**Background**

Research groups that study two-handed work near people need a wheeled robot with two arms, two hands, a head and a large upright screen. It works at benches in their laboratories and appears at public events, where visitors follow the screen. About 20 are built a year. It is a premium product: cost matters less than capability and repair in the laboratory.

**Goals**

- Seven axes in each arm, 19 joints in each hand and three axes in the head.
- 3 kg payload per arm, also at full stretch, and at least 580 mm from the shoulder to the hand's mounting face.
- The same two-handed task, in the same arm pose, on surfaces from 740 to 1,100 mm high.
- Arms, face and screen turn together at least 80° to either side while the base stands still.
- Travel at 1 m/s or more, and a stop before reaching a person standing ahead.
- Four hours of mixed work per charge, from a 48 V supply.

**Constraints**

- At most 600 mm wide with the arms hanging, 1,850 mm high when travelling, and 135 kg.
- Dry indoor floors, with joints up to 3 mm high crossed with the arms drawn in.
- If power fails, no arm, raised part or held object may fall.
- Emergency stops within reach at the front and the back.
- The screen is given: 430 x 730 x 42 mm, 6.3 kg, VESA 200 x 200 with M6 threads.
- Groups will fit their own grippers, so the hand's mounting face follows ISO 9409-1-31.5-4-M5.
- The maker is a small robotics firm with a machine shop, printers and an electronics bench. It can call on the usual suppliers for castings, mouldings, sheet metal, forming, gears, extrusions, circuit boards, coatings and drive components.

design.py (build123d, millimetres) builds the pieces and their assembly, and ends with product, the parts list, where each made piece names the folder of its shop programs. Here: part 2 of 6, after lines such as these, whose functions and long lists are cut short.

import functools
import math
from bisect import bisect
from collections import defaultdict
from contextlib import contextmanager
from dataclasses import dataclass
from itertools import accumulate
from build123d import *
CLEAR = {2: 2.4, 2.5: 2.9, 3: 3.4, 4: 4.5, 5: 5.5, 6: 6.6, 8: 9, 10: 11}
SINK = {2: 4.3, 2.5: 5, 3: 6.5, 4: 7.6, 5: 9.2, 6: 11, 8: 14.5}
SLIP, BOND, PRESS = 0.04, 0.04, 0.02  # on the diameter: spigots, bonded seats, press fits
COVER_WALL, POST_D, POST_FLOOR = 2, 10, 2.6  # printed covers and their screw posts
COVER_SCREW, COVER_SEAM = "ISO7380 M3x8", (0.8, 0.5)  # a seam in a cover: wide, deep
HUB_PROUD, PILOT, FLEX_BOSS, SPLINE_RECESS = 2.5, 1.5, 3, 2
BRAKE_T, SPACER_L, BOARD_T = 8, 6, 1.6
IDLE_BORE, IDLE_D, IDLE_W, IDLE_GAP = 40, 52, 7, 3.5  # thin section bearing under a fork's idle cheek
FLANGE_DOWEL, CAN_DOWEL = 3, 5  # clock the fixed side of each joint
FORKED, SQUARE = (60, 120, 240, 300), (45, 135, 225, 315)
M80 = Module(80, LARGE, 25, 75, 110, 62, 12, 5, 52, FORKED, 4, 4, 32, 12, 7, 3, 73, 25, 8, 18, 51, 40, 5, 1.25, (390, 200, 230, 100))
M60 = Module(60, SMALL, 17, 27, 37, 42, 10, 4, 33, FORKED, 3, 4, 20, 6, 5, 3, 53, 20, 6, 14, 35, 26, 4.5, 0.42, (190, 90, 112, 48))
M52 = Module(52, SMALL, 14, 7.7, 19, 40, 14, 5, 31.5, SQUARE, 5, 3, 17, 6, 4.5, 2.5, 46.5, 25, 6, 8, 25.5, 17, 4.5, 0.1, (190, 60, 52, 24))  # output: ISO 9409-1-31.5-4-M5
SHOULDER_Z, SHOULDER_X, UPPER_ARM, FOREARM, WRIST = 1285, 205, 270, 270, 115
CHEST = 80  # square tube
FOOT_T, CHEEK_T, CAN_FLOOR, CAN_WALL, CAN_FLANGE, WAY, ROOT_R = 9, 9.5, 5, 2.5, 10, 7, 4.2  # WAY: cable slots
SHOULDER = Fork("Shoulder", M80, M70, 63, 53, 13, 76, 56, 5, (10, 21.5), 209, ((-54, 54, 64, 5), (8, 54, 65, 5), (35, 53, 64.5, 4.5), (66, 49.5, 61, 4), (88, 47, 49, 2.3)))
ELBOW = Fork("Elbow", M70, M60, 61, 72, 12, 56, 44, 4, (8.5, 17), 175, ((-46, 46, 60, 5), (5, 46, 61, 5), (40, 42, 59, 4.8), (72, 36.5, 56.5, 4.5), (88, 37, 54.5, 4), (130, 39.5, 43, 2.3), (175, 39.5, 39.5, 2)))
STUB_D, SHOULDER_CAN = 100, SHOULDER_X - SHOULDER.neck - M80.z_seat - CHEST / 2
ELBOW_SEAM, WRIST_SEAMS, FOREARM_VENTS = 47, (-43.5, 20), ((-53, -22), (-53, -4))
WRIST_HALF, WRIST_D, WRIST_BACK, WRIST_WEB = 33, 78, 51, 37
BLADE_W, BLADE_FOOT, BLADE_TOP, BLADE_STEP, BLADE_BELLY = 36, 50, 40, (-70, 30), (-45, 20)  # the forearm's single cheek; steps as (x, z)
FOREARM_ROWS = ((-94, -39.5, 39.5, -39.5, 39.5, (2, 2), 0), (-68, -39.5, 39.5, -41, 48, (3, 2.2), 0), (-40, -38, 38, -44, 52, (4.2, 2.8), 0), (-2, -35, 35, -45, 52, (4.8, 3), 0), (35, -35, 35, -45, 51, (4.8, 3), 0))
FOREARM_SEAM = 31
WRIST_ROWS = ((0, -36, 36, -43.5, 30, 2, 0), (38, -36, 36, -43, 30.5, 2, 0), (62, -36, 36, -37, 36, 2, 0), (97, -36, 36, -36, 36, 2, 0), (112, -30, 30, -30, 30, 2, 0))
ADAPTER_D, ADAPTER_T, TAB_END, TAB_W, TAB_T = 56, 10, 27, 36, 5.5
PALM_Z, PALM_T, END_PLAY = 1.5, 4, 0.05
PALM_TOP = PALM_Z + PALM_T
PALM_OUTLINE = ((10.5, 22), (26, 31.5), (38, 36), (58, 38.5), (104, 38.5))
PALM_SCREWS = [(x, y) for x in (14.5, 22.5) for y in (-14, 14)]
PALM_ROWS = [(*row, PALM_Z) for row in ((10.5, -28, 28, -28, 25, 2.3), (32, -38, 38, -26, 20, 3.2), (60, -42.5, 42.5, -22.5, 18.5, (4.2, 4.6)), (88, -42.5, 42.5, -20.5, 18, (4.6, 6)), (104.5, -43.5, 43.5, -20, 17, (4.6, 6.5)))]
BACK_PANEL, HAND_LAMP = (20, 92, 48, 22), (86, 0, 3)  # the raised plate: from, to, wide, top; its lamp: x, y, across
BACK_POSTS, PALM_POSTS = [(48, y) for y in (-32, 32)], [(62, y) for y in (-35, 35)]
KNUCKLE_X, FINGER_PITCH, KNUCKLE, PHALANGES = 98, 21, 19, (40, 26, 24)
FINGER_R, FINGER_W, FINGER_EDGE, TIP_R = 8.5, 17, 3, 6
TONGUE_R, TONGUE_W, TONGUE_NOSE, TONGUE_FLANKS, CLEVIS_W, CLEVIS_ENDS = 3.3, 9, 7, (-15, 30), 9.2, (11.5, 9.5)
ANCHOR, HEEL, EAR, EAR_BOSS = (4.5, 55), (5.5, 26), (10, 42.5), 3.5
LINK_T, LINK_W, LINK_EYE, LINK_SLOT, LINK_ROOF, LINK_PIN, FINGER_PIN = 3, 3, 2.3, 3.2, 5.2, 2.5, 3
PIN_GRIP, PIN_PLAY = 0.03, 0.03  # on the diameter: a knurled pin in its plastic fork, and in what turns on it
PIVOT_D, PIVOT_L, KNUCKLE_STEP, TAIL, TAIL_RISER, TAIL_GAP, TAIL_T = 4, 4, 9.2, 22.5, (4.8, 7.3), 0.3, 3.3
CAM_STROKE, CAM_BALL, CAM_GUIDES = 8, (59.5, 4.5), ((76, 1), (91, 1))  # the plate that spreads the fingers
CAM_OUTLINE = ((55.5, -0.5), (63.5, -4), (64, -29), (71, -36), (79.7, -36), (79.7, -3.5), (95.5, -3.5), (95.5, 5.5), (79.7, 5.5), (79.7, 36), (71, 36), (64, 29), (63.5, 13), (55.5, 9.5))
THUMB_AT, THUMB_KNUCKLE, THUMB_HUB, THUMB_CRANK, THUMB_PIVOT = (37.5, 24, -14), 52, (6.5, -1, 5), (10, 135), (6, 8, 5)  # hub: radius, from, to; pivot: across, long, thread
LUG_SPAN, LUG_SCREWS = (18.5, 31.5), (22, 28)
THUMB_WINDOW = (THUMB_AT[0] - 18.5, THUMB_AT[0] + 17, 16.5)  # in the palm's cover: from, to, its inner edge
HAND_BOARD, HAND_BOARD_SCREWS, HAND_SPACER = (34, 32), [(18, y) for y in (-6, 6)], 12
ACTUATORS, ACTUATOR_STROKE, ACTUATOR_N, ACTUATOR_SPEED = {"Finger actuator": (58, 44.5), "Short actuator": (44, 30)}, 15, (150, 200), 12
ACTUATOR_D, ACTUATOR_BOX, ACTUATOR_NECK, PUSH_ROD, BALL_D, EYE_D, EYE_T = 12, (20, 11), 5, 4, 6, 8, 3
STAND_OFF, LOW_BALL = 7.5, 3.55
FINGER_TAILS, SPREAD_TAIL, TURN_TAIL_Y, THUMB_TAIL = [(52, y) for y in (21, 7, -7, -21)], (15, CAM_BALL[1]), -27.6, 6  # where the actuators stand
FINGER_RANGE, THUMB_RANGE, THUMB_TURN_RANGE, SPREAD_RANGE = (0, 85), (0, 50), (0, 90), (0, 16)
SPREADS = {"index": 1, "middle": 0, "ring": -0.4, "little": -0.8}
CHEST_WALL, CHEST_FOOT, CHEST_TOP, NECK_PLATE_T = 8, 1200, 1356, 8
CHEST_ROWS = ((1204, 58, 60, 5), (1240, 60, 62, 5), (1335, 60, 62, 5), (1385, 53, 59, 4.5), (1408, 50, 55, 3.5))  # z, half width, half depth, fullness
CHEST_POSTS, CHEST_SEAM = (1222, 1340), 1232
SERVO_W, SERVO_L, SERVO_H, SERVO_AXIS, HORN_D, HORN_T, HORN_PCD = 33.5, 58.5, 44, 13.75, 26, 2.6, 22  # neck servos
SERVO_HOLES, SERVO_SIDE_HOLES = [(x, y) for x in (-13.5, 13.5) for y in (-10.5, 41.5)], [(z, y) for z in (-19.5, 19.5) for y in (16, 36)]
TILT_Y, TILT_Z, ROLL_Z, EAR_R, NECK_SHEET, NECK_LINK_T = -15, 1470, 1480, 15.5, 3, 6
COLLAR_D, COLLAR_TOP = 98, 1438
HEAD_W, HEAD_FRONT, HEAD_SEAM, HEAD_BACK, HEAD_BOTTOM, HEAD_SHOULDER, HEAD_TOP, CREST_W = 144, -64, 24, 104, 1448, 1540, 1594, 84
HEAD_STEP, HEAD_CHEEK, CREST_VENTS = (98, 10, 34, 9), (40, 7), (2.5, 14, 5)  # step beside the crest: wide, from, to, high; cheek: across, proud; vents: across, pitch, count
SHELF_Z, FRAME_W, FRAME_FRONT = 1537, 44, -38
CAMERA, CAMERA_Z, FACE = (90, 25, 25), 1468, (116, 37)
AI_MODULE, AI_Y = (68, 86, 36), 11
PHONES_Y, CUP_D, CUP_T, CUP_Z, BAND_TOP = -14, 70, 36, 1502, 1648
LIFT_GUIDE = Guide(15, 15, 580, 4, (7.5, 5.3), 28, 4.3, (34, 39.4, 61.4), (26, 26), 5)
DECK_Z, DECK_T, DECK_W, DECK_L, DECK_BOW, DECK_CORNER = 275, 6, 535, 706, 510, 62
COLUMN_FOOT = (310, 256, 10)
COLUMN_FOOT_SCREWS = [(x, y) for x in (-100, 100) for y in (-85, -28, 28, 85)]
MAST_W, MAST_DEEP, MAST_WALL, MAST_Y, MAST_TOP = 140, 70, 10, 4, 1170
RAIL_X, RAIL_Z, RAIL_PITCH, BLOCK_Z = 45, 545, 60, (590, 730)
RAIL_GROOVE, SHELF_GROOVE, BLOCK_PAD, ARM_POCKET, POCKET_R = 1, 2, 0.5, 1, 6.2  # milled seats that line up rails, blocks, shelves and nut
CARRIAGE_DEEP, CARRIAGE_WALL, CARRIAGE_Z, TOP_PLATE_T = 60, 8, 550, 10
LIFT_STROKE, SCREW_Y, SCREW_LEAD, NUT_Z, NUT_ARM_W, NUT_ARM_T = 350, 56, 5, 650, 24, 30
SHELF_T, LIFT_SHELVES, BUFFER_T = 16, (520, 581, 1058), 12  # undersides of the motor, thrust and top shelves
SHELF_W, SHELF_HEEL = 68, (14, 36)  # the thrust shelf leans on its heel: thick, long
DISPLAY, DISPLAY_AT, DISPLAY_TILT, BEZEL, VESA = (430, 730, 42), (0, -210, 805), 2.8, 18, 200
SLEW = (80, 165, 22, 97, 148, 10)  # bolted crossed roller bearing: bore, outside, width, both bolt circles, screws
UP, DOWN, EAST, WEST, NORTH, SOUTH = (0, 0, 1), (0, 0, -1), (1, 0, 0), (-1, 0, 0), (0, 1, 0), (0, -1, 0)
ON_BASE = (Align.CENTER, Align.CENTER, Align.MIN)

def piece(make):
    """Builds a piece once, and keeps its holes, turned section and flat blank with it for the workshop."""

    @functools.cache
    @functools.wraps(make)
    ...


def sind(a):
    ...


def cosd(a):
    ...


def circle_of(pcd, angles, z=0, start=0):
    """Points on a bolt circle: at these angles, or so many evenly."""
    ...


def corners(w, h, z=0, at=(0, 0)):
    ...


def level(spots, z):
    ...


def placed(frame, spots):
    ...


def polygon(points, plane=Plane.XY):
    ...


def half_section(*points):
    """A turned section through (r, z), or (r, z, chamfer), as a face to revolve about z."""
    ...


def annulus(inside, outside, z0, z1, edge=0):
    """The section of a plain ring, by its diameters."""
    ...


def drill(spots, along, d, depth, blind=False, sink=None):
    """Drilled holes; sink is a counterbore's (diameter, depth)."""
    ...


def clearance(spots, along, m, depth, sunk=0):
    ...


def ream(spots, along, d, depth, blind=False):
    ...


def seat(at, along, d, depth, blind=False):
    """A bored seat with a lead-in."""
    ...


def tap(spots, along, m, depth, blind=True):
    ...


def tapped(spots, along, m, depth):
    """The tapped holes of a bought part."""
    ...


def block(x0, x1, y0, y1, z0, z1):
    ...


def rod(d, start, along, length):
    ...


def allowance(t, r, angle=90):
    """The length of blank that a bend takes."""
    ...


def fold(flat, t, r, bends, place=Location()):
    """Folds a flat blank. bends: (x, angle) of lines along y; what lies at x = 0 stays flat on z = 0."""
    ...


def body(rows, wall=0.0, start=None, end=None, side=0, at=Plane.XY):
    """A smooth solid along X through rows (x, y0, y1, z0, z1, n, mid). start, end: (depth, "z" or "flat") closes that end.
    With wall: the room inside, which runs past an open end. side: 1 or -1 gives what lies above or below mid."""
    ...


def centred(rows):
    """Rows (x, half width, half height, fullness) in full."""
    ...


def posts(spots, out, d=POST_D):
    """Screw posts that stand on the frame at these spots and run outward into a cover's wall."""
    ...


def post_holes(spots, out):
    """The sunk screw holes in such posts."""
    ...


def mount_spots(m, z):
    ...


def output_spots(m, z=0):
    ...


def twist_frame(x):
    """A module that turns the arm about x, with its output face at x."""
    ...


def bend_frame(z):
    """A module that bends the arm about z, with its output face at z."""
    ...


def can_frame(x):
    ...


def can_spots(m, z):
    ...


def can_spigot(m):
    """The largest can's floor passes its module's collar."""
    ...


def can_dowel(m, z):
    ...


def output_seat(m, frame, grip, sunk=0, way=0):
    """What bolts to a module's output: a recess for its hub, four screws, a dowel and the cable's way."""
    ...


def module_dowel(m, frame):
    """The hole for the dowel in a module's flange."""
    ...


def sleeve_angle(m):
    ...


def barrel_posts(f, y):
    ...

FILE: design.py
def cheek_outline(f):
    r, w = f.module.hub_d / 2 + 5, f.cheek_w / 2
    lean = math.degrees(math.asin((r - w) / (f.yoke_x - 12)))
    with BuildSketch() as outline:
        with BuildLine():
            touch = (r * sind(lean), r * cosd(lean))
            ThreePointArc(touch, (-r, 0), (touch[0], -touch[1]))
            Polyline((touch[0], -touch[1]), (f.yoke_x - 8, -w), (f.can_x, -w), (f.can_x, w), (f.yoke_x - 8, w), touch)
        make_face()
        fillet(vertices().group_by(Axis.X)[-1], 3)
    return outline.sketch


def cheek_spots(f, z, pairs=(0, 1)):
    """Where a cheek is fixed to the yoke. In the driven cheek the outer pair are dowels, which take the joint's torque."""
    return [(f.yoke_x + f.yoke_t / 2, i * f.screw_y[k], z) for i in (-1, 1) for k in pairs]


def cheek_grip(f):
    return {5: 4.5, 4: 4}[f.screw_m]


@piece
def make_driven_cheek(f):
    """Its inner face is z = 0."""
    with BuildPart() as cheek:
        extrude(cheek_outline(f), CHEEK_T)
        with BuildSketch(Plane.XY.offset(CHEEK_T)):  # the cable's groove
            SlotCenterToCenter(2 * f.can_x, WAY)
            split(bisect_by=Plane.YZ)
        extrude(amount=-4.5, mode=Mode.SUBTRACT)
        with BuildSketch():
            with Locations((f.can_x, 0)):
                SlotCenterToCenter(2 * f.yoke_t, WAY)
        extrude(amount=CHEEK_T, mode=Mode.SUBTRACT)
        output_seat(f.module, bend_frame(PILOT), CHEEK_T - PILOT, 3)
        clearance(cheek_spots(f, CHEEK_T, [0]), DOWN, f.screw_m, CHEEK_T, CHEEK_T - cheek_grip(f))
        ream(cheek_spots(f, 0, [1]), UP, f.screw_m + PIN_PLAY, CHEEK_T)
        tap(level(f.posts, CHEEK_T), DOWN, 3, CHEEK_T, blind=False)
    return cheek.part


@piece
def make_idle_cheek(f):
    """Its inner face is z = 0."""
    with BuildPart() as cheek:
        extrude(cheek_outline(f), CHEEK_T)
        seat((0, 0, 0), UP, IDLE_D + BOND, IDLE_W - IDLE_GAP + 1.5, blind=True)
        Cylinder(IDLE_D / 2 - 2, CHEEK_T, align=ON_BASE, mode=Mode.SUBTRACT)
        if f is SHOULDER:  # the hand cable's groove
            add(block(0, f.can_x, -WAY / 2, WAY / 2, CHEEK_T - 4, CHEEK_T), mode=Mode.SUBTRACT)
        clearance(cheek_spots(f, CHEEK_T), DOWN, f.screw_m, CHEEK_T, CHEEK_T - cheek_grip(f))
        tap(level(f.posts, CHEEK_T), DOWN, 3, CHEEK_T, blind=False)
    return cheek.part


@piece
def make_yoke(f):
    """Joins the two cheeks and carries the can, which stands on z = 0."""
    with BuildPart() as yoke:
        with BuildSketch():
            RectangleRounded(f.yoke_w, 2 * f.inner, (f.yoke_w - f.cheek_w) / 2)
            with Locations((0, f.inner)):
                SlotCenterToCenter(8, WAY, rotation=90, mode=Mode.SUBTRACT)
        extrude(amount=-f.yoke_t)
        seat((0, 0, 0), DOWN, can_spigot(f.carries), f.yoke_t)
        tap(can_spots(f.carries, 0), DOWN, 5, f.yoke_t, blind=False)
        ream(can_dowel(f.carries, 0), DOWN, CAN_DOWEL - PRESS, 5.5, blind=True)
        for i, pairs in ((-1, [0, 1]), (1, [0])):
            tap([(y, i * f.inner, -f.yoke_t / 2) for _, y, _ in cheek_spots(f, 0, pairs)], (0, -i, 0), f.screw_m, f.screw_m + 3.5)
        ream([(y, f.inner, -f.yoke_t / 2) for _, y, _ in cheek_spots(f, 0, [1])], SOUTH, f.screw_m - PRESS, 5, blind=True)
    return yoke.part


@piece
def make_fork_cover(f):
    """One half, over either cheek."""
    rows, spots = centred(f.rows), level(f.posts, f.outer)
    ends = dict(start=(f.rows[0][1], "z"), side=1)
    with BuildPart() as cover:
        add(body(rows, **ends))
        add(body(rows, COVER_WALL, **ends).cut(*posts(spots, UP)), mode=Mode.SUBTRACT)
        with BuildSketch(Plane.XZ):  # the fork's gap
            RectangleRounded(2 * f.yoke_x + 4, 2 * f.inner - 1, 8)
        extrude(amount=70, both=True, mode=Mode.SUBTRACT)
        add(block(-70, 0, -70, 70, -1, f.inner - 0.5), mode=Mode.SUBTRACT)
        if f is SHOULDER:  # where the hand's cable comes out
            add(rod(WAY, (f.can_x, 0, f.outer - 2), EAST, 40), mode=Mode.SUBTRACT)
        else:  # the cap's seam
            add(block(-70, f.yoke_x, -70, 70, ELBOW_SEAM, ELBOW_SEAM + COVER_SEAM[0]).cut(body(rows, COVER_SEAM[1], **ends)), mode=Mode.SUBTRACT)
        post_holes(spots, UP)
    return cover.part


def barrel_skin(f, wall):
    m, high = f.module, f.inner - 1.5
    r = m.flange_d / 2 + 1.5 + COVER_WALL - wall
    neck = centred([(-f.neck + 0.5, m.hub_d / 2 + 8, m.hub_d / 2 + 8, 2), (-f.neck + 18, m.hub_d / 2 + 9, high - 1.5, 2.3), (-16, m.hub_d / 2 + 11, high - 1.2, 2.8)])
    drum = Solid.make_cylinder(r, 2 * (high - wall), Plane(origin=(0, 0, wall - high), x_dir=WEST))
    return drum.fillet(3.5 - wall, drum.edges().filter_by(GeomType.CIRCLE)).fuse(body(neck, wall))


@piece
def make_barrel_cover(f):
    """One half, on either side of the barrel."""
    spots = barrel_posts(f, 1)
    with BuildPart() as cover:
        add(barrel_skin(f, 0))
        add(barrel_skin(f, COVER_WALL).cut(*posts(spots, NORTH, 9)), mode=Mode.SUBTRACT)
        Cylinder(f.module.d / 2 + 1, 4 * f.inner, mode=Mode.SUBTRACT)
        split(bisect_by=Plane.XZ.offset(-0.15), keep=Keep.BOTTOM)
        post_holes(spots, NORTH)
    return cover.part


@piece
def make_sleeve(m, d, length, seams):
    """The round cover of a twist module. It ends at the output face, z = 0, and is screwed to the can's flange."""
    r, inside, grip = d / 2, m.flange_d / 2 + 0.2, m.z_seat + CAN_FLANGE / 2
    nose = m.d / 2 + 2.5
    with BuildPart() as sleeve:
        with BuildSketch(Plane.XZ):
            with BuildLine():
                TangentArc((r, 16), (nose + 1.5, 0), tangent=(0, -1))
                groove = [p for seam in seams for p in ((r, seam - 0.5), (r - 0.5, seam), (r, seam + 0.5))]
                Polyline((nose + 1.5, 0), (nose - 1, 0), (inside, 14), (inside, length), (r, length), *groove[::-1], (r, 16))
            make_face()
        revolve(axis=Axis.Z)
        for y in (-1, 1):
            out = (y * cosd(sleeve_angle(m)), -y * sind(sleeve_angle(m)), 0)
            drill([(r * out[0], r * out[1], grip)], (-out[0], -out[1], 0), CLEAR[3], r - inside + 1, sink=(SINK[3], r - m.flange_d / 2 - 2.2))
    return sleeve.part


def blade_frame():
    return Pos(0, 0, WRIST_HALF) * Rot(180, 0, 0)


FOREARM_POSTS, BLADE_POSTS = [(-58, BLADE_W / 2, 25)], [(-56, y, BLADE_TOP) for y in (-11, 11)]


@piece
def make_forearm_blade():
    """From the forearm's twist module to the wrist's output; the wrist's axis is z."""
    foot, under = ELBOW.output_x - FOREARM, WRIST_HALF - PILOT
    with BuildPart() as blade:
        with BuildSketch(Plane.XY.offset(under)):
            Circle(M60.hub_d / 2 + 4)
            with Locations((BLADE_STEP[0] / 2, 0)):
                Rectangle(-BLADE_STEP[0], BLADE_W)
            fillet([v for v in vertices() if -20 < v.X < -1 and abs(abs(v.Y) - BLADE_W / 2) < 0.01], 10)
        extrude(amount=BLADE_TOP - under)
        add(block(BLADE_STEP[0], BLADE_BELLY[0], -BLADE_W / 2, BLADE_W / 2, BLADE_STEP[1], under))
        with BuildSketch(Plane.XY.offset(BLADE_BELLY[1])):
            with Locations(((foot + BLADE_BELLY[0]) / 2, 0)):
                Rectangle(BLADE_BELLY[0] - foot, BLADE_W)
            with Locations((foot + FOOT_T / 2, 0)):
                Rectangle(FOOT_T, BLADE_FOOT + 2)
            fillet([v for v in vertices() if abs(v.X - foot - FOOT_T) < 0.01 and abs(v.Y) < BLADE_FOOT / 2], ROOT_R)
        extrude(amount=BLADE_STEP[1] - BLADE_BELLY[1])
        with BuildSketch(Plane.YZ.offset(foot - PILOT)) as outline:
            with Locations((0, (BLADE_STEP[1] - BLADE_FOOT / 2) / 2)):
                RectangleRounded(BLADE_FOOT, BLADE_STEP[1] + BLADE_FOOT / 2, 6)
        extrude(amount=FOOT_T + PILOT)
        add(block(foot - 2, foot + FOOT_T + ROOT_R + 1, -40, 40, -40, 40).cut(extrude(outline.sketch, 30, both=True, mode=Mode.PRIVATE)), mode=Mode.SUBTRACT)
        with BuildSketch(Plane.XY.offset(BLADE_TOP)):  # the cable rises through a slot and runs in a groove
            with Locations((-27, 0)):
                SlotCenterToCenter(54, WAY)
        extrude(amount=-4, mode=Mode.SUBTRACT)
        with BuildSketch():
            with Locations((-66, 0)):
                SlotCenterToCenter(26, WAY + 2)
        extrude(amount=BLADE_TOP, mode=Mode.SUBTRACT)
        output_seat(M60, twist_frame(foot), FOOT_T)
        output_seat(M60, blade_frame(), BLADE_TOP - WRIST_HALF, 2)
        tap(BLADE_POSTS, DOWN, 3, 6)
        for y in (-1, 1):
            tap([(p[0], y * p[1], p[2]) for p in FOREARM_POSTS], (0, -y, 0), 3, 6)
    return blade.part


@functools.cache
def forearm_skin(wall):
    return body(list(FOREARM_ROWS), wall, end=(FOREARM_ROWS[-1][2], "z"))


def wrist_room(more):
    """What the wrist sweeps."""
    r = WRIST_D / 2 + 1.5 + more
    return Solid.make_cylinder(r, 200, Plane((0, 0, -100))).fuse(block(-26 - more, 80, -60, 60, -100, 100))


def over_seam(gap):
    """What lies above the seam of the forearm's two covers, which dips toward the twist joint."""
    line = [(-110, FOREARM_SEAM - 14), (-68, FOREARM_SEAM), (80, FOREARM_SEAM), (80, 80), (-110, 80)]
    return Solid.extrude(polygon([(x, z + gap) for x, z in line], Plane.XZ.offset(60)), (0, 120, 0))


@piece
def make_forearm_cover():
    sides = [[(p[0], y * p[1], p[2]) for p in FOREARM_POSTS] for y in (1, -1)]
    with BuildPart() as cover:
        add(forearm_skin(0))
        add(forearm_skin(COVER_WALL).cut(wrist_room(COVER_WALL), *posts(sides[0], NORTH, 9), *posts(sides[1], SOUTH, 9)), mode=Mode.SUBTRACT)
        add([wrist_room(0), over_seam(0)], mode=Mode.SUBTRACT)
        add([rod(3, (x, -50, z), NORTH, 100) for x, z in FOREARM_VENTS], mode=Mode.SUBTRACT)
        post_holes(sides[0], NORTH)
        post_holes(sides[1], SOUTH)
    return cover.part


@piece
def make_blade_cover():
    with BuildPart() as cover:
        add(forearm_skin(0))
        add(forearm_skin(COVER_WALL).cut(*posts(BLADE_POSTS, UP)), mode=Mode.SUBTRACT)
        add(over_seam(0.4), mode=Mode.INTERSECT)
        post_holes(BLADE_POSTS, UP)
    return cover.part


WRIST_RING = WRIST_HALF - M60.z_seat
WRIST_POSTS = [(WRIST_WEB - 3.5, y) for y in (-24, 24)]


@piece
def make_wrist_frame():
    """Two rings at right angles, for the wrist's two modules."""
    mouth, prong, turning = WRIST - M52.z_seat, M52.d / 2 + 0.5, twist_frame(WRIST) * Rot(0, 0, 90)
    with BuildPart() as frame:
        with BuildSketch():
            Circle(M60.flange_d / 2)
            with Locations(((mouth - CAN_FLANGE) / 2, 0)):
                Rectangle(mouth - CAN_FLANGE, M52.flange_d)
            fillet(vertices().filter_by_position(Axis.X, 1, WRIST_WEB), 10)
            with Locations(((WRIST_WEB + mouth - CAN_FLANGE) / 2, 0)):
                RectangleRounded(mouth - CAN_FLANGE - WRIST_WEB, 2 * prong, ROOT_R, mode=Mode.SUBTRACT)
        extrude(amount=WRIST_RING, both=True)
        seat((0, 0, WRIST_RING), DOWN, M60.d, 2 * WRIST_RING)
        with BuildSketch(Plane.YZ.offset(mouth)):
            Circle(M52.flange_d / 2)
        extrude(amount=-CAN_FLANGE)
        seat((mouth, 0, 0), WEST, M52.d, CAN_FLANGE + 4.5, blind=True)
        tap(mount_spots(M60, WRIST_RING), DOWN, 3, 6)
        tap(placed(turning, mount_spots(M52, M52.z_seat)), WEST, 3, 6)
        module_dowel(M60, blade_frame())
        module_dowel(M52, turning)
        tap(level(WRIST_POSTS, WRIST_RING), DOWN, 3, 2 * WRIST_RING, blind=False)
    return frame.part


def wrist_skin(wall):
    drum = Solid.make_cylinder(WRIST_D / 2 - wall, WRIST_BACK + FOREARM_SEAM - 0.3 - 2 * wall, Plane((0, 0, wall - WRIST_BACK)))
    rims = drum.edges().filter_by(GeomType.CIRCLE).sort_by(Axis.Z)
    return drum.fillet(6 - wall, rims[:1]).fuse(body(list(WRIST_ROWS), wall))


@piece
def make_wrist_cover(side):
    """side 1: toward the forearm's cheek; -1: over the module's back."""
    spots, out = level(WRIST_POSTS, side * WRIST_RING), (0, 0, side)
    with BuildPart() as cover:
        add(wrist_skin(0))
        add(wrist_skin(COVER_WALL - 0.2).cut(*posts(spots, out, 9)), mode=Mode.SUBTRACT)
        split(bisect_by=Plane.XY.offset(0.15 * side), keep=Keep.TOP if side > 0 else Keep.BOTTOM)
        if side > 0:
            Cylinder(M60.d / 2 + 1, 2 * WRIST_HALF, mode=Mode.SUBTRACT)
        z, neck = WRIST_SEAMS[side > 0], 55 * (side > 0)  # the seams of the drum's end caps; the front one stops at the neck
        revolve(annulus(WRIST_D - 2 * COVER_SEAM[1], WRIST_D + 1, z, z + COVER_SEAM[0]).rotate(Axis.Z, neck), Axis.Z, 360 - 2 * neck, mode=Mode.SUBTRACT)
        post_holes(spots, out)
    return cover.part


# ---------------------------------------------------------------- Hands (x to the fingertips, z to the back of the hand)
@piece
def make_hand_adapter():
    """Fits the holes and the 40 boss of ISO 9409-1-31.5-4-M5, and carries the palm on its tab."""
    with BuildPart() as adapter:
        with BuildSketch(Plane.YZ.offset(-PILOT)):
            Circle(ADAPTER_D / 2)
        extrude(amount=ADAPTER_T + PILOT)
        with BuildSketch(Plane.YZ.offset(ADAPTER_T)):
            with Locations((0, PALM_Z - TAB_T / 2)):
                RectangleRounded(TAB_W, TAB_T, 1)
        extrude(amount=TAB_END - ADAPTER_T)
        seat((-PILOT, 0, 0), EAST, M52.hub_d + 0.02, PILOT, blind=True)
        clearance(placed(twist_frame(0), output_spots(M52, -ADAPTER_T)), WEST, 5, ADAPTER_T, 5)
        ream([(0, 0, M52.out_pcd / 2)], EAST, M52.dowel + 0.03, 4.5, blind=True)
        tap(level(PALM_SCREWS, PALM_Z), DOWN, 4, TAB_T, blind=False)
        tap(level(HAND_BOARD_SCREWS, PALM_Z), DOWN, 2.5, TAB_T, blind=False)
    return adapter.part


HAND_BOARD_Z = PALM_Z - TAB_T - HAND_SPACER - BOARD_T
KNUCKLES = [(KNUCKLE_X, (1.5 - k) * FINGER_PITCH) for k in range(4)]
SEAT_T, LUG_T = PIVOT_L - 2 * END_PLAY, THUMB_PIVOT[1] - 2 * END_PLAY
FINGER_Z = PALM_TOP + END_PLAY + SEAT_T - FINGER_R
LUG_X = THUMB_AT[0] - THUMB_HUB[2] - THUMB_PIVOT[1] / 2
TURN_TAIL = (THUMB_AT[0] - THUMB_HUB[1] + LOW_BALL, TURN_TAIL_Y)
ANCHOR_AT, HEEL_AT, EAR_AT = (Vector(r * sind(a), 0, way * r * cosd(a)) for (r, a), way in ((ANCHOR, 1), (HEEL, -1), (EAR, -1)))


def link_length(length):
    return (Vector(length, 0, 0) + HEEL_AT - ANCHOR_AT).length


def bends(first):
    """A finger's three angles: 85 degrees at the root give 67 and 56 through its links."""
    angles = [first]
    for length in PHALANGES[:2]:
        x, z = ANCHOR[0] * sind(ANCHOR[1] - angles[-1]) - length, ANCHOR[0] * cosd(ANCHOR[1] - angles[-1])
        corner = math.acos((x * x + z * z + HEEL[0] ** 2 - link_length(length) ** 2) / (2 * math.hypot(x, z) * HEEL[0]))
        angles.append(HEEL[1] - math.degrees(math.atan2(x, -z) + corner))
    return angles


def cam_slot(finger):
    """The two ends of a finger's slot in the right hand's cam."""
    y, turn = KNUCKLES[list(SPREADS).index(finger)][1], SPREADS[finger] * SPREAD_RANGE[1]
    return Vector(KNUCKLE_X - TAIL, y), Vector(KNUCKLE_X - TAIL * cosd(turn) - CAM_STROKE, y - TAIL * sind(turn))


def spread_at(finger, travel):
    """How far a finger has swung when the cam has gone so far."""
    start, end = cam_slot(finger)
    slant = math.atan2(start.Y - end.Y, start.X - end.X)
    return math.degrees(math.asin((TAIL - travel) * math.sin(-slant) / TAIL) + slant)


@piece
def make_palm_plate():
    """The right hand's."""
    top = PALM_T / 2
    with BuildPart() as plate:
        with BuildSketch():
            Polygon(*[(x, -y) for x, y in PALM_OUTLINE], *PALM_OUTLINE[::-1], align=None)
            fillet(vertices(), 3)
        extrude(amount=top, both=True)
        clearance(level(PALM_SCREWS, top), DOWN, 4, PALM_T)
        clearance([(LUG_X, y, top) for y in LUG_SCREWS], DOWN, 3, PALM_T)
        drill(level(FINGER_TAILS, top), DOWN, 3.1, PALM_T)
        tap(level([*KNUCKLES, *BACK_POSTS, *PALM_POSTS, *CAM_GUIDES, SPREAD_TAIL, TURN_TAIL], top), DOWN, 3, PALM_T, blind=False)
    return plate.part


@piece
def make_spread_cam():
    """Slides along the palm."""
    with BuildPart() as cam:
        with BuildSketch():
            Polygon(*CAM_OUTLINE, align=None)
            fillet(vertices(), 2.1)
            for finger in SPREADS:
                start, end = cam_slot(finger)
                SlotCenterPoint((start + end) / 2, end, FINGER_PIN + 0.1, mode=Mode.SUBTRACT)
            with Locations(*[(x - CAM_STROKE / 2, y) for x, y in CAM_GUIDES]):
                SlotCenterToCenter(CAM_STROKE, PIVOT_D + SLIP, mode=Mode.SUBTRACT)
        extrude(amount=SEAT_T / 2, both=True)
        tap([(*CAM_BALL, SEAT_T / 2)], DOWN, 3, SEAT_T, blind=False)
    return cam.part


@piece
def make_thumb_lug():
    """Hangs under the palm."""
    high, (near, far) = PALM_Z - THUMB_AT[2], (y - THUMB_AT[1] for y in LUG_SPAN)
    with BuildPart() as lug:
        with BuildSketch():
            Polygon((near, near), (far, near), (far, high), (near, high), align=None)
            fillet(vertices().group_by(Axis.Y)[0], -near)
        extrude(amount=LUG_T / 2, both=True)
        ream([(0, 0, LUG_T / 2)], DOWN, THUMB_PIVOT[0] + 0.02, LUG_T)
        tap([(y - THUMB_AT[1], high, 0) for y in LUG_SCREWS], SOUTH, 3, 7)
    return lug.part


def tongue_flank(x):
    """The height of a tongue's underside, which keeps clear of the next segment's heel pin."""
    lean = TONGUE_FLANKS[x > 0]
    return (x * sind(lean) - TONGUE_R) / cosd(lean)


def tongue_outline(at, *rest):
    """A side view that ends in a tongue round x = at; rest leads from the tongue's underside round to its back."""
    under = [(at + TONGUE_R * sind(a), -TONGUE_R * cosd(a)) for a in (TONGUE_FLANKS[1], 0, TONGUE_FLANKS[0])]
    nose = (at + TONGUE_NOSE, math.sqrt(FINGER_R**2 - TONGUE_NOSE**2))
    with BuildSketch() as outline:
        with BuildLine():
            RadiusArc((at, FINGER_R), nose, FINGER_R)
            Polyline(nose, (nose[0], tongue_flank(TONGUE_NOSE)), under[0])
            ThreePointArc(*under)
            Polyline(under[-1], *rest, (at, FINGER_R))
        make_face()
    return outline.sketch


def tongue_ways(at, slot_from):
    """The link's slot, open to the palm, and the holes for the joint's pin and the anchor pin."""
    with BuildSketch(Plane.XY.offset(LINK_ROOF)) as slot:
        with Locations(((slot_from + at + FINGER_R) / 2, 0)):
            SlotCenterToCenter(at + FINGER_R - slot_from, LINK_SLOT)
    extrude(slot.sketch, amount=-FINGER_W, mode=Mode.SUBTRACT)
    ream([(at, -TONGUE_W / 2, 0)], NORTH, FINGER_PIN + PIN_PLAY, TONGUE_W)
    ream([(at + ANCHOR_AT.X, -TONGUE_W / 2, ANCHOR_AT.Z)], NORTH, LINK_PIN - PRESS, TONGUE_W)


@piece
def make_knuckle():
    """Swings about z on the palm, led by the pin in its tail; the finger bends about y at its far end."""
    under, low, end = FINGER_R - SEAT_T, FINGER_R + TAIL_GAP, -TAIL - FINGER_PIN
    near, far = (-x for x in TAIL_RISER)
    hollows = [(KNUCKLE_STEP, under), (far, low), (near, FINGER_R)]
    outline = tongue_outline(KNUCKLE, (KNUCKLE_STEP, tongue_flank(KNUCKLE_STEP - KNUCKLE)), hollows[0], (far, under), hollows[1], (end, low), (end, low + TAIL_T), (near, low + TAIL_T), hollows[2])
    with BuildPart() as knuckle:
        with BuildSketch(Plane.XZ):
            add(outline)
            fillet([v for v in vertices() if min(math.dist((v.X, v.Y), p) for p in hollows) < 0.01], 1.6)
        extrude(amount=TONGUE_W / 2, both=True)
        tongue_ways(KNUCKLE, KNUCKLE - LINK_EYE)
        ream([(0, 0, under)], UP, PIVOT_D + 0.02, SEAT_T)
        ream([(-TAIL, 0, low)], UP, FINGER_PIN - PRESS, TAIL_T)
    return knuckle.part


def thumb_crank(s):
    return THUMB_CRANK[0] * cosd(THUMB_CRANK[1]), -s * THUMB_CRANK[0] * sind(THUMB_CRANK[1])


@piece
def make_thumb_knuckle(s):
    """Turns about z by its crank, and carries the actuator that bends the thumb. s: 1 in the right hand, -1 in the left."""
    r, under, face = THUMB_HUB
    outline = tongue_outline(THUMB_KNUCKLE, (THUMB_KNUCKLE - FINGER_R - 0.5, under), (0, under), (0, face), (KNUCKLE_STEP, face), (KNUCKLE_STEP, FINGER_R))
    with BuildPart() as knuckle:
        with BuildSketch(Plane.XZ):
            add(outline)
        extrude(amount=TONGUE_W / 2, both=True)
        with BuildSketch(Plane.XY.offset(under)):
            Circle(r)
            SlotCenterPoint(Vector(thumb_crank(s)) / 2, thumb_crank(s), EYE_D)
            Rectangle(KNUCKLE_STEP, TONGUE_W, align=(Align.MIN, Align.CENTER))
            fillet([v for v in vertices() if abs(math.hypot(v.X, v.Y) - r) < 0.01], 3.2)
        extrude(amount=face - under)
        tongue_ways(THUMB_KNUCKLE, THUMB_KNUCKLE - LINK_EYE)
        tap([(0, 0, under)], UP, THUMB_PIVOT[2], face - under, blind=False)
        tap([(*thumb_crank(s), under), (THUMB_TAIL, 0, under)], UP, 3, face - under, blind=False)
    return knuckle.part


def clevis(first):
    """A segment's fork, with the holes of its pressed pins: the joint's, and the ear's or the heel's."""
    with BuildSketch() as gap:
        with Locations((CLEVIS_ENDS[not first] - 12, 0)):
            RectangleRounded(24, CLEVIS_W, 2.2)
    extrude(gap.sketch, amount=FINGER_W, both=True, mode=Mode.SUBTRACT)
    for at, d in ((Vector(), FINGER_PIN), (EAR_AT, FINGER_PIN) if first else (HEEL_AT, LINK_PIN)):
        ream([(at.X, -FINGER_W / 2, at.Z)], NORTH, d - PIN_GRIP, FINGER_W)


@piece
def make_phalanx(length):
    end, first = length - FINGER_R - 0.5, length == PHALANGES[0]
    root = (end, tongue_flank(end - length))
    tongue = tongue_outline(length, root, (end, -4.5), (end - 4, -4.5), (end - 4, FINGER_R))
    with BuildPart() as segment:
        with BuildSketch(Plane.XZ):
            with BuildLine():
                Polyline((0, -FINGER_R), (end, -FINGER_R), (end, FINGER_R), (0, FINGER_R))
                ThreePointArc((0, FINGER_R), (-FINGER_R, 0), (0, -FINGER_R))
            make_face()
            fillet(vertices().group_by(Axis.X)[-1], FINGER_EDGE + 0.3)
            if first:
                with Locations((EAR_AT.X, EAR_AT.Z)):
                    Circle(EAR_BOSS)
                fillet([v for v in vertices() if abs(v.X - EAR_AT.X) < EAR_BOSS], 4.2)
        extrude(amount=FINGER_W / 2, both=True)
        fillet([e for side in faces().filter_by(Axis.Y) for e in side.edges()], FINGER_EDGE)
        with BuildSketch(Plane.XZ):
            add(tongue)
            fillet([v for v in vertices() if math.dist((v.X, v.Y), root) < 0.01], 1.6)
        extrude(amount=TONGUE_W / 2, both=True)
        clevis(first)
        tongue_ways(length, 0)
    return segment.part


@piece
def make_finger_link(length):
    eyes = [(0, 0, 0), (link_length(length), 0, 0)]
    with BuildPart() as link:
        with BuildSketch():
            Rectangle(link_length(length), LINK_W, align=(Align.MIN, Align.CENTER))
            with Locations(*eyes):
                Circle(LINK_EYE)
            fillet([v for v in vertices() if abs(abs(v.Y) - LINK_W / 2) < 0.01], 1)
        extrude(amount=LINK_T / 2, both=True)
        ream(level(eyes, LINK_T / 2), DOWN, LINK_PIN + PIN_PLAY, LINK_T)
    return link.part


@piece
def make_fingertip():
    reach, drop = PHALANGES[2] - TIP_R, FINGER_R - TIP_R
    lean = 2 * math.degrees(math.atan2(drop, reach))
    with BuildPart() as tip:
        with BuildSketch(Plane.XZ):
            with BuildLine():
                root, end = (FINGER_R * sind(lean), FINGER_R * cosd(lean)), (reach + TIP_R * sind(lean), TIP_R * cosd(lean) - drop)
                Line((0, -FINGER_R), (reach, -FINGER_R))
                ThreePointArc((reach, -FINGER_R), (reach + TIP_R, -drop), end)
                Line(end, root)
                ThreePointArc(root, (-FINGER_R, 0), (0, -FINGER_R))
            make_face()
        extrude(amount=FINGER_W / 2, both=True)
        fillet([e for side in faces().filter_by(Axis.Y) for e in side.edges()], FINGER_EDGE)
        clevis(False)
    return tip.part


@piece
def make_tactile_pad():
    with BuildPart() as pad:
        with BuildSketch(Plane.XY.offset(-FINGER_R)):
            with Locations((14, 0)):
                RectangleRounded(8, 10.5, 3)
        extrude(amount=-1.5)
        fillet(faces().sort_by(Axis.Z)[0].edges(), 1)
    return pad.part


def rod_eye(way):
    """An eye round z for a ball, with its neck toward x = way."""
    add([rod(EYE_D, (0, 0, -EYE_T / 2), UP, EYE_T), block(0, way * (ACTUATOR_NECK + 0.5), -1.3, 1.3, -EYE_T / 2, EYE_T / 2)])
    add(Solid.make_sphere((BALL_D + SLIP) / 2), mode=Mode.SUBTRACT)


def plunger_length(kind):
    return ACTUATORS[kind][0] - ACTUATOR_NECK - ACTUATORS[kind][1] + ACTUATOR_STROKE + 9


@piece
def make_actuator(kind):
    """Its case, along x from the tail's eye."""
    (closed, long), (wide, thick) = ACTUATORS[kind], ACTUATOR_BOX
    nut = (closed - plunger_length(kind), 0, 0)
    with BuildPart() as case:
        with BuildSketch(Plane.YZ.offset(ACTUATOR_NECK)):
            if kind == "Finger actuator":
                Circle(ACTUATOR_D / 2)
            else:
                with Locations(((wide - thick) / 2, 0)):
                    RectangleRounded(wide, thick, 4)
        extrude(amount=long)
        rod_eye(1)
        add([rod(PUSH_ROD + 2.2, nut, EAST, ACTUATOR_STROKE + 3), rod(PUSH_ROD + SLIP, nut, EAST, long)], mode=Mode.SUBTRACT)
    return case.part


@piece
def make_actuator_rod(kind):
    """From its eye back along x to the lead screw's nut."""
    end = (-plunger_length(kind), 0, 0)
    with BuildPart() as plunger:
        add([rod(PUSH_ROD + 2, end, EAST, 3), rod(PUSH_ROD, end, EAST, plunger_length(kind) - ACTUATOR_NECK)])
        rod_eye(-1)
    return plunger.part


@piece
def make_ball(below, above):
    """An actuator's pivot ball on its collars. With none above it is tapped; a long collar ends in a foot."""
    neck, screw = 2.1, 3
    foot = [(3.5, -below), (3.5, 2 - below), (neck, -LOW_BALL)] if below == STAND_OFF else [(neck, -below)]
    with BuildPart() as ball:
        Sphere(BALL_D / 2)
        revolve(half_section((0, -below), *foot, (neck, above), (0, above)), Axis.Z)
        if above:
            drill([(0, 0, above)], DOWN, screw + SLIP, below + above)
        else:
            tapped([(0, 0, -below)], UP, screw, 2 * screw)
    return ball.part


@piece
def make_hand_board():
    with BuildPart() as board:
        with BuildSketch():
            with Locations((HAND_BOARD[0] / 2 - 4, 0)):
                RectangleRounded(*HAND_BOARD, 3)
        extrude(amount=BOARD_T)
        drill([(0, y, 0) for _, y in HAND_BOARD_SCREWS], UP, 2.7, BOARD_T)
    return board.part


def hand_skin(wall, side):
    skin = body(PALM_ROWS, wall, end=(3, "flat") if side > 0 else None, side=side)
    start, end, wide, top = BACK_PANEL
    panel = block(start + wall, end - wall, wall - wide / 2, wide / 2 - wall, 10, top - wall)
    panel = panel.fillet(10 - wall, panel.edges().filter_by(Axis.Z))
    return skin.fuse(panel.fillet(2.2 - wall, panel.edges().group_by(Axis.Z)[-1])) if side > 0 else skin


@piece
def make_hand_cover(side, thumb=0):
    """side 1: the back of either hand; -1: the palm, with the thumb's window toward y = thumb."""
    spots, out = level(BACK_POSTS, PALM_TOP) if side > 0 else level(PALM_POSTS, PALM_Z), (0, 0, side)
    with BuildPart() as cover:
        add(hand_skin(0, side))
        add(hand_skin(COVER_WALL - 0.2, side).cut(*posts(spots, out, 9)), mode=Mode.SUBTRACT)
        if thumb:  # the strip between the wrist and the window is a rib
            start, end, edge = THUMB_WINDOW
            add((hand_skin(0, side) & block(0, start, edge * thumb, 60 * thumb, -40, 5)).cut(hand_skin(2 * COVER_WALL, side)))
            add(block(start, end, edge * thumb, 60 * thumb, -40, 5), mode=Mode.SUBTRACT)
        else:  # the knuckles' opening, the lamp's hole, and the outside cable's way on either side
            add([block(KNUCKLE_X, 120, -39.5, 39.5, 0, PALM_TOP + PIVOT_L + 1), rod(HAND_LAMP[2] + 0.3, (*HAND_LAMP[:2], 0), UP, 30), rod(7, (18, -60, 11), NORTH, 120)], mode=Mode.SUBTRACT)
        post_holes(spots, out)
    return cover.part


@piece
def make_hand_lamp():
    r = HAND_LAMP[2] / 2
    with BuildPart() as lamp:
        revolve(half_section((0, -2), (r + 1, -2), (r + 1, 0), (r, 0), (r, COVER_WALL + 1, 0.8), (0, COVER_WALL + 1)), Axis.Z)
    return lamp.part


# ---------------------------------------------------------------- Chest, neck and head
PAN_Z = CHEST_TOP + NECK_PLATE_T + SERVO_H + HORN_T
EAR_X = SERVO_H / 2 + HORN_T
ROLL_Y = TILT_Y + SERVO_W / 2 + NECK_LINK_T + SERVO_H + HORN_T
CHEST_SCREWS = corners(CHEST - CHEST_WALL, 50) + corners(50, CHEST - CHEST_WALL)
NECK_SCREWS = corners(CHEST - CHEST_WALL, 50)
COLLAR_SCREWS = [(x, 17.5) for x in (-7, 7)]


@piece
def make_chest_frame():
    with BuildPart() as frame:
        with BuildSketch(Plane.XY.offset(CHEST_FOOT)):
            Rectangle(CHEST, CHEST)
            Rectangle(CHEST - 2 * CHEST_WALL, CHEST - 2 * CHEST_WALL, mode=Mode.SUBTRACT)
        extrude(amount=CHEST_TOP - CHEST_FOOT)
        for i in (-1, 1):
            seat((i * CHEST / 2, 0, SHOULDER_Z), (-i, 0, 0), can_spigot(M80), CHEST_WALL)
            tap(placed(Pos(0, 0, SHOULDER_Z) * can_frame(i * CHEST / 2), can_spots(M80, 0)), (-i, 0, 0), 5, CHEST_WALL, blind=False)
            ream(placed(Pos(0, 0, SHOULDER_Z) * can_frame(i * CHEST / 2), can_dowel(M80, 0)), (-i, 0, 0), CAN_DOWEL - PRESS, 5.5, blind=True)
            tap([(0, i * CHEST / 2, z) for z in CHEST_POSTS], (0, -i, 0), 3, CHEST_WALL, blind=False)
        tap(level(CHEST_SCREWS, CHEST_FOOT), UP, 5, 11)
        tap(level(NECK_SCREWS, CHEST_TOP), DOWN, 4, 9)
    return frame.part


@piece
def make_chest_cover():
    """The front or the back."""
    upright = Plane(origin=(0, 0, 0), x_dir=UP, z_dir=NORTH)
    rows, spots = centred(CHEST_ROWS), [(0, CHEST / 2, z) for z in CHEST_POSTS]
    with BuildPart() as cover:
        add(body(rows, side=1, at=upright))
        add(body(rows, COVER_WALL, side=1, at=upright).cut(*posts(spots, NORTH)), mode=Mode.SUBTRACT)
        add(rod(STUB_D + 1, (-80, 0, SHOULDER_Z), EAST, 160), mode=Mode.SUBTRACT)
        add(block(-CHEST, CHEST, -1, CHEST, CHEST_SEAM, CHEST_SEAM + COVER_SEAM[0]).cut(body(rows, COVER_SEAM[1], side=1, at=upright)), mode=Mode.SUBTRACT)  # the waistband's seam
        post_holes(spots, NORTH)
    return cover.part

@piece
def make_neck_plate():
    with BuildPart() as plate:
        with BuildSketch():
            with Locations((0, 4)):
                RectangleRounded(CHEST + 2, CHEST + 8, 14)
            with Locations((0, -24)):
                SlotCenterToCenter(16, 14, mode=Mode.SUBTRACT)
        extrude(amount=NECK_PLATE_T)
        clearance(level(NECK_SCREWS, 0), UP, 4, NECK_PLATE_T)
        clearance(level(SERVO_HOLES, 0), UP, 2.5, NECK_PLATE_T, 3)
    return plate.part


@piece
def make_neck_servo():
    """The output is z, through the middle of the case's height; the case runs on along y."""
    with BuildPart() as case:
        with BuildSketch():
            with Locations((0, SERVO_L / 2 - SERVO_AXIS)):
                RectangleRounded(SERVO_W, SERVO_L, 1)
        extrude(amount=SERVO_H / 2, both=True)
        drill([(0, 0, SERVO_H / 2)], DOWN, 10.06, SERVO_H)
        tapped(level(SERVO_HOLES, -SERVO_H / 2), UP, 2.5, 6)
        tapped([(SERVO_W / 2, y, z) for z, y in SERVO_SIDE_HOLES], WEST, 2.5, 6)
    return case.part


@piece
def make_neck_horn(idler):
    top = SERVO_H / 2
    lower = [(0, -EAR_X), (HORN_D / 2, -EAR_X), (HORN_D / 2, -top - 0.1), (5, -top - 0.1)] if idler else [(0, 1 - top), (5, 1 - top)]
    with BuildPart() as horn:
        revolve(half_section(*lower, (5, top + 0.1), (HORN_D / 2, top + 0.1), (HORN_D / 2, EAR_X), (0, EAR_X)), Axis.Z)
        for way in (1, -1)[: 1 + idler]:
            tapped(circle_of(HORN_PCD, SQUARE, way * EAR_X), (0, 0, -way), 2.5, HORN_T - 0.1)
    return horn.part


@piece
def make_neck_ear(side):
    """Two of these stand on the pan servo's horn, and carry the tilt servo between them."""
    t, r, half, origin = NECK_SHEET, NECK_SHEET, 22, 10
    line = EAR_X - r + allowance(t, r) / 2
    root = line + allowance(t, r) / 2
    ear = root + TILT_Z - PAN_Z - t - r
    outline = [(0.5, -half), (root + 2, -half), (root + 14, -10), (ear - 8, TILT_Y - 12), (ear, TILT_Y + EAR_R), (root + 2, half), (0.5, half)]
    with BuildSketch() as flat:
        add(polygon([(side * (x - origin), y) for x, y in outline][::side]))
        with Locations((side * (ear - origin), TILT_Y)):
            Circle(EAR_R)
            with PolarLocations(HORN_PCD / 2, 4, 45):
                Circle(CLEAR[2.5] / 2, mode=Mode.SUBTRACT)
        with Locations(*[(side * (x - origin), y) for x, y, _ in circle_of(HORN_PCD, (45, -45))]):
            Circle(CLEAR[2.5] / 2, mode=Mode.SUBTRACT)
    with BuildPart() as bracket:
        add(fold(flat.face(), t, r, [(side * (line - origin), 90)], Pos(side * origin, 0, 0)))
        tap([(x, y, 0) for x, y in COLLAR_SCREWS if x * side > 0], UP, 3, t, blind=False)
    return bracket.part


@piece
def make_neck_collar():
    r, z0, z1 = COLLAR_D / 2, CHEST_ROWS[-1][0] + 1 - PAN_Z, COLLAR_TOP - PAN_Z
    with BuildPart() as collar:
        revolve(half_section((r - COVER_WALL, z0), (r, z0), (r, z1 - 17), (r - 18, z1), (0, z1), (0, NECK_SHEET), (21, NECK_SHEET), (21, z1 - COVER_WALL), (r - 18.8, z1 - COVER_WALL), (r - COVER_WALL, z1 - 18)), Axis.Z)
        add([rod(POST_D, p, UP, z1 - NECK_SHEET) for p in level(COLLAR_SCREWS, NECK_SHEET)])
        add([block(i * (EAR_X - 0.6), i * (EAR_X + NECK_SHEET + 0.6), -31, 23, 0, 30) for i in (-1, 1)], mode=Mode.SUBTRACT)
        Cylinder(14, 60, mode=Mode.SUBTRACT)
        add(rod(12, (0, -29, 0), UP, 30), mode=Mode.SUBTRACT)
        drill(level(COLLAR_SCREWS, z1), DOWN, CLEAR[3], z1, sink=(SINK[3], z1 - NECK_SHEET - 5))
    return collar.part


def neck_link_holes(z):
    """In the link's plane: x across the head and y up, from the tilt axis."""
    return [(x, y + ROLL_Z - TILT_Z, z) for x, y in SERVO_HOLES], [(x, y, z) for x, y in SERVO_SIDE_HOLES]


@piece
def make_neck_link():
    """Joins the cases of the tilt and the roll servo."""
    with BuildPart() as link:
        with BuildSketch():
            with Locations((0, 25.5)):
                RectangleRounded(2 * EAR_X - 2, 61, 7)
        extrude(amount=NECK_LINK_T)
        roll, tilt = neck_link_holes(NECK_LINK_T)
        clearance(roll, DOWN, 2.5, NECK_LINK_T, 3)
        clearance(tilt, DOWN, 2.5, NECK_LINK_T)
    return link.part


FACE_SCREWS = [(x, FRAME_FRONT, 1498) for x in (-14, 14)]
BACK_SCREWS = [(x, ROLL_Y + NECK_SHEET, 1516) for x in (-14, 14)]
CAMERA_SCREWS = [(x, CAMERA_Z) for x in (-15, 15)]
AI_SCREWS = corners(28, 56, 0, (0, AI_Y))


@piece
def make_head_frame():
    """An arch from the roll servo's horn over the neck to the camera."""
    t, r = NECK_SHEET, NECK_SHEET
    middle, half = (ROLL_Y + FRAME_FRONT + t) / 2, (ROLL_Y - FRAME_FRONT - t) / 2
    line = half - r + allowance(t, r) / 2
    down = lambda z: line + allowance(t, r) / 2 + SHELF_Z - r - z
    with BuildSketch() as flat:
        with Locations(((down(ROLL_Z - 14) - down(CAMERA_Z - 7)) / 2, 0)):
            RectangleRounded(down(ROLL_Z - 14) + down(CAMERA_Z - 7), FRAME_W, 5)
        with Locations((down(ROLL_Z), 0)), PolarLocations(HORN_PCD / 2, 4, 45):
            Circle(CLEAR[2.5] / 2, mode=Mode.SUBTRACT)
        with Locations(*[(-down(z), x) for x, z in CAMERA_SCREWS], *[(y - middle, x) for x, y, _ in AI_SCREWS]):
            Circle(CLEAR[3] / 2, mode=Mode.SUBTRACT)
    with BuildPart() as frame:
        add(fold(flat.face(), t, r, [(line, -90), (-line, -90)], Pos(0, middle, SHELF_Z) * Rot(0, 0, 90)))
        tap(FACE_SCREWS, NORTH, 3, t, blind=False)
        tap(BACK_SCREWS, SOUTH, 3, t, blind=False)
    return frame.part


@piece
def make_depth_camera():
    wide, high, deep = CAMERA
    with BuildPart() as camera:
        with BuildSketch(Plane.XZ.offset(-FRAME_FRONT)):
            with Locations((0, CAMERA_Z)):
                SlotOverall(wide, high)
        extrude(amount=deep)
        with BuildSketch(Plane.XZ.offset(deep - FRAME_FRONT)):
            with Locations((0, CAMERA_Z)):
                SlotOverall(wide - 5, high - 5)
        extrude(amount=-1.5, mode=Mode.SUBTRACT)
        tapped([(x, FRAME_FRONT, z) for x, z in CAMERA_SCREWS], SOUTH, 3, 6)
    return camera.part


@piece
def make_camera_window():
    wide, high, deep = CAMERA
    with BuildPart() as window:
        with BuildSketch(Plane.XZ.offset(deep - 1.5 - FRAME_FRONT)):
            with Locations((0, CAMERA_Z)):
                SlotOverall(wide - 5, high - 5)
            for x, d in ((-32, 8), (-11, 13), (17, 8), (32, 7)):
                with Locations((x, CAMERA_Z)):
                    Circle(d / 2, mode=Mode.SUBTRACT)
        extrude(amount=1.2)
    return window.part


@piece
def make_ai_module():
    wide, long, high = AI_MODULE
    with BuildPart() as module:
        with Locations((0, AI_Y, SHELF_Z + NECK_SHEET)):
            Box(wide, long, high, align=ON_BASE)
        fillet(edges().filter_by(Axis.Z), 3)
        with Locations((0, AI_Y, SHELF_Z + NECK_SHEET + high)):
            Cylinder(20, 16, mode=Mode.SUBTRACT)
            with GridLocations(5, 1, 12, 1):
                Box(2.5, long, 10, mode=Mode.SUBTRACT)
        tapped(level(AI_SCREWS, SHELF_Z + NECK_SHEET), UP, 3, 6)
    return module.part


def head_skin(wall, front):
    """A wide jaw and a narrow crest, open below; the back is narrower and rises clear of the neck."""
    w, crest = (HEAD_W if front else HEAD_W - 24) / 2 - wall, CREST_W / 2 - wall
    y0, y1, bottom = (HEAD_FRONT + wall, HEAD_SEAM + 8, HEAD_BOTTOM - 20) if front else (HEAD_SEAM - 8, HEAD_BACK - wall, HEAD_BOTTOM - 20)
    shoulder = (HEAD_SHOULDER if front else HEAD_TOP - 22) - wall
    jaw, top = block(-w, w, y0, y1, bottom, shoulder), block(-crest, crest, y0 - 0.8 * front, y1 + 0.8 * (not front), HEAD_BOTTOM + FACE[1] + 3 + wall if front else shoulder - 30, HEAD_TOP - wall)
    end = 0 if front else -1
    jaw = jaw.fillet(9 - wall, [e for e in jaw.edges() if e.center().Z > bottom + 1 and (abs(e.center().Y - (y0, y1)[end]) < 0.1 or e.center().Z > shoulder - 0.1 and abs(e.center().X) > 1)])
    top = top.fillet(13 - wall, top.edges().filter_by(Axis.X).group_by(Axis.Z)[-1].sort_by(Axis.Y)[end:][:1])
    wide, start, end, high = HEAD_STEP
    return jaw.fuse(top, *[block(wall - wide / 2, wide / 2 - wall, y0 + start, y0 + end - 2 * wall, shoulder - 1, shoulder + high)] * front)


@piece
def make_head_front():
    with BuildPart() as shell:
        add(head_skin(0, True))
        for i in (-1, 1):  # the round cheeks beside the camera
            cheek = rod(HEAD_CHEEK[0], (i * (FACE[0] / 2 + 0.5), HEAD_FRONT - HEAD_CHEEK[1] + HEAD_CHEEK[0] / 2, CAMERA_Z - 1), (i, 0, 0), (HEAD_W - FACE[0]) / 2 - 1)
            add(cheek.fillet(2.5, cheek.edges().filter_by(GeomType.CIRCLE)))
        add(head_skin(COVER_WALL, True).cut(*posts(FACE_SCREWS, SOUTH)), mode=Mode.SUBTRACT)
        add(block(-HEAD_W, HEAD_W, -HEAD_W, HEAD_SEAM - 0.2, HEAD_BOTTOM, BAND_TOP), mode=Mode.INTERSECT)
        add(block(-FACE[0] / 2, FACE[0] / 2, -HEAD_W, HEAD_FRONT + 4, HEAD_BOTTOM - 1, HEAD_BOTTOM + FACE[1]), mode=Mode.SUBTRACT)
        with BuildSketch(Plane.YZ):
            with Locations(((HEAD_FRONT + HEAD_SEAM) / 2, HEAD_TOP - 7)), GridLocations(CREST_VENTS[1], 1, CREST_VENTS[2], 1):
                Circle(CREST_VENTS[0] / 2)
        extrude(amount=CREST_W, both=True, mode=Mode.SUBTRACT)
        post_holes(FACE_SCREWS, SOUTH)
    return shell.part


@piece
def make_head_back():
    rise = 30  # degrees, as far as the head tilts back
    with BuildPart() as shell:
        add(head_skin(0, False))
        fronts = [block(i * (CREST_W / 2 - 1), i * HEAD_W, HEAD_SEAM - 9, HEAD_SEAM + COVER_WALL, HEAD_SHOULDER - COVER_WALL, HEAD_TOP) for i in (-1, 1)]  # beside the crest
        add(head_skin(COVER_WALL, False).cut(*posts(BACK_SCREWS, NORTH), *fronts), mode=Mode.SUBTRACT)
        extrude(polygon([(HEAD_SEAM, HEAD_BOTTOM + 4), (HEAD_SEAM + 120 * cosd(rise), HEAD_BOTTOM + 4 + 120 * sind(rise)), (HEAD_SEAM + 120, 1650), (HEAD_SEAM, 1650)], Plane.YZ), HEAD_W, both=True, mode=Mode.INTERSECT)
        with BuildSketch(Plane.XY.offset(HEAD_TOP)):  # the AI module's air outlet
            with Locations((0, 56)), GridLocations(8, 1, 7, 1):
                SlotOverall(36, 3.5, rotation=90)
        extrude(amount=-COVER_WALL, mode=Mode.SUBTRACT)
        post_holes(BACK_SCREWS, NORTH)
    return shell.part


@piece
def make_face_panel():
    """Frames the camera, and is bonded into the jaw from behind."""
    with BuildPart() as panel:
        add(block(0.2 - FACE[0] / 2, FACE[0] / 2 - 0.2, HEAD_FRONT + 1, HEAD_FRONT + COVER_WALL + 0.05, HEAD_BOTTOM, HEAD_BOTTOM + FACE[1] - 0.2))
        add(block(-FACE[0] / 2 - 4, FACE[0] / 2 + 4, HEAD_FRONT + COVER_WALL + 0.05, HEAD_FRONT + 4, HEAD_BOTTOM, HEAD_BOTTOM + FACE[1] + 2.5))
        with BuildSketch(Plane.XZ):
            with Locations((0, CAMERA_Z)):
                SlotOverall(CAMERA[0] + 1, CAMERA[1] + 1)
        extrude(amount=90, mode=Mode.SUBTRACT)
    return panel.part


@piece
def make_ear_cups():
    """The headphones' two cups, on their band."""
    with BuildPart() as cups:
        for i in (-1, 1):
            cup = Solid.revolve(polygon([(0, 0), (CUP_D / 2 - 5, 0), (CUP_D / 2, 4), (CUP_D / 2, 11), (CUP_D / 2 - 3, 14), (CUP_D / 2, 16), (CUP_D / 2 - 1, 24), (CUP_D / 2 - 7, 28), (CUP_D / 2 - 8, CUP_T - 3), (CUP_D / 2 - 13, CUP_T), (0, CUP_T)], Plane.XZ), 360, Axis.Z)
            add(cup.moved(Plane(origin=(i * HEAD_W / 2, PHONES_Y, CUP_Z), z_dir=(i, 0, 0)).location))
        with BuildSketch(Plane.XZ.offset(-PHONES_Y)):
            with Locations((0, CUP_Z + 20)):
                Ellipse(HEAD_W / 2 + CUP_T - 4, BAND_TOP - CUP_Z - 20)
                Ellipse(HEAD_W / 2 + CUP_T - 9, BAND_TOP - CUP_Z - 25, mode=Mode.SUBTRACT)
                Rectangle(300, 200, align=(Align.CENTER, Align.MAX), mode=Mode.SUBTRACT)
        extrude(amount=12, both=True)
        with BuildSketch(Plane.XZ.offset(-PHONES_Y)) as ears:  # cat ears
            for i in (-1, 1):
                add(polygon([(i * 45, BAND_TOP - 13), (i * 80, BAND_TOP - 49), (i * 91, BAND_TOP - 24), (i * 88, BAND_TOP + 8), (i * 64, BAND_TOP + 2)][::i]))
            fillet([v for v in ears.vertices() if v.Y > BAND_TOP - 30 and abs(v.X) > 50], 5)
        extrude(amount=6, both=True)
        with BuildSketch(Plane.XZ.offset(6 - PHONES_Y)):  # their sunk windows
            for i in (-1, 1):
                add(polygon([(i * 58, BAND_TOP - 9), (i * 82, BAND_TOP - 35), (i * 85, BAND_TOP + 3)][::i]))
            fillet(vertices(), 3)
        extrude(amount=-1.5, mode=Mode.SUBTRACT)
    return cups.part


# ---------------------------------------------------------------- Deck, column and display
MAST_Z = DECK_Z + COLUMN_FOOT[2]
WEB_BACK = MAST_Y + MAST_WALL
RAIL_Y, SHELF_Y = MAST_Y + RAIL_GROOVE, WEB_BACK - SHELF_GROOVE
BLOCK_Y = RAIL_Y - LIFT_GUIDE.top
CARRIAGE_Y = BLOCK_Y + BLOCK_PAD
CARRIAGE_TOP = CHEST_FOOT - TOP_PLATE_T
MAST_SCREWS = [(x, MAST_Y + MAST_WALL / 2) for x in (-58, -20, 20, 58)] + [(i * (MAST_W - MAST_WALL) / 2, MAST_Y + y) for i in (-1, 1) for y in (35, 61)]
RAIL_HOLES = [RAIL_Z + z for z in LIFT_GUIDE.rail_holes]
BLOCK_SCREWS = [(i * RAIL_X + x, z + dz) for i in (-1, 1) for z in BLOCK_Z for x, dz, _ in corners(*LIFT_GUIDE.holes)]
SHELF_SCREWS, HEEL_ROW = (-22, 22), 10 - SHELF_HEEL[1]
SHELF_ROWS = [z + SHELF_T / 2 for z in LIFT_SHELVES] + [LIFT_SHELVES[1] + HEEL_ROW]
NUT_ARM_SCREWS = [(x, NUT_Z + z) for x in (-6, 6) for z in (7, NUT_ARM_T - 7)]
TOP_SCREWS = [(i * 52, CARRIAGE_Y - CARRIAGE_WALL / 2) for i in (-1, 1)] + [(i * (MAST_W - CARRIAGE_WALL) / 2, CARRIAGE_Y - y) for i in (-1, 1) for y in (22, 52)]
HOOD_SCREWS = corners(144, 36, 0, (0, 14))
NUT_ANGLES, NUT_PCD = (45, 135, 225, 315), 38
SERVO_PCD, SERVO_PILOT, SUPPORT_PCD, SUPPORT_PILOT, NUT_PILOT, NUT_FLANGE = 70, 50, 44, 36, 28, 48
COMPUTER, COMPUTER_Z = (90, 140, 42), 1070
TRUNK_Y = -27


def display_frame():
    return Pos(*DISPLAY_AT) * Rot(-DISPLAY_TILT, 0, 0)


@piece
def make_deck():
    with BuildPart() as deck:
        with BuildSketch(Plane.XY.offset(DECK_Z)):
            Rectangle(DECK_W, DECK_L)
            for i in (-1, 1):
                with Locations((0, i * (DECK_L / 2 - DECK_BOW))):
                    Circle(DECK_BOW, mode=Mode.INTERSECT)
            fillet([v for v in vertices() if abs(abs(v.X) - DECK_W / 2) < 0.01], DECK_CORNER)
            Circle(SLEW[0] / 2 - 2, mode=Mode.SUBTRACT)
        extrude(amount=-DECK_T)
        clearance(circle_of(SLEW[3], SLEW[5], DECK_Z), DOWN, 5, DECK_T)
        tap(level(COLUMN_FOOT_SCREWS, DECK_Z), DOWN, 6, DECK_T, blind=False)
    return deck.part


@piece
def make_column_foot():
    wide, deep, t = COLUMN_FOOT
    with BuildPart() as foot:
        with BuildSketch(Plane.XY.offset(DECK_Z)):
            RectangleRounded(wide, deep, 8)
            with Locations((0, -19)):
                SlotCenterToCenter(20, 34, mode=Mode.SUBTRACT)
        extrude(amount=t)
        clearance(level(COLUMN_FOOT_SCREWS, DECK_Z), UP, 6, t)
        clearance(level(MAST_SCREWS, DECK_Z), UP, 6, t, 6.2)
        with BuildSketch(Plane.XY.offset(DECK_Z)):  # room for the heads of the turntable's screws
            with PolarLocations(SLEW[3] / 2, SLEW[5]):
                Circle(5.2)
        extrude(amount=5.5, mode=Mode.SUBTRACT)
    return foot.part
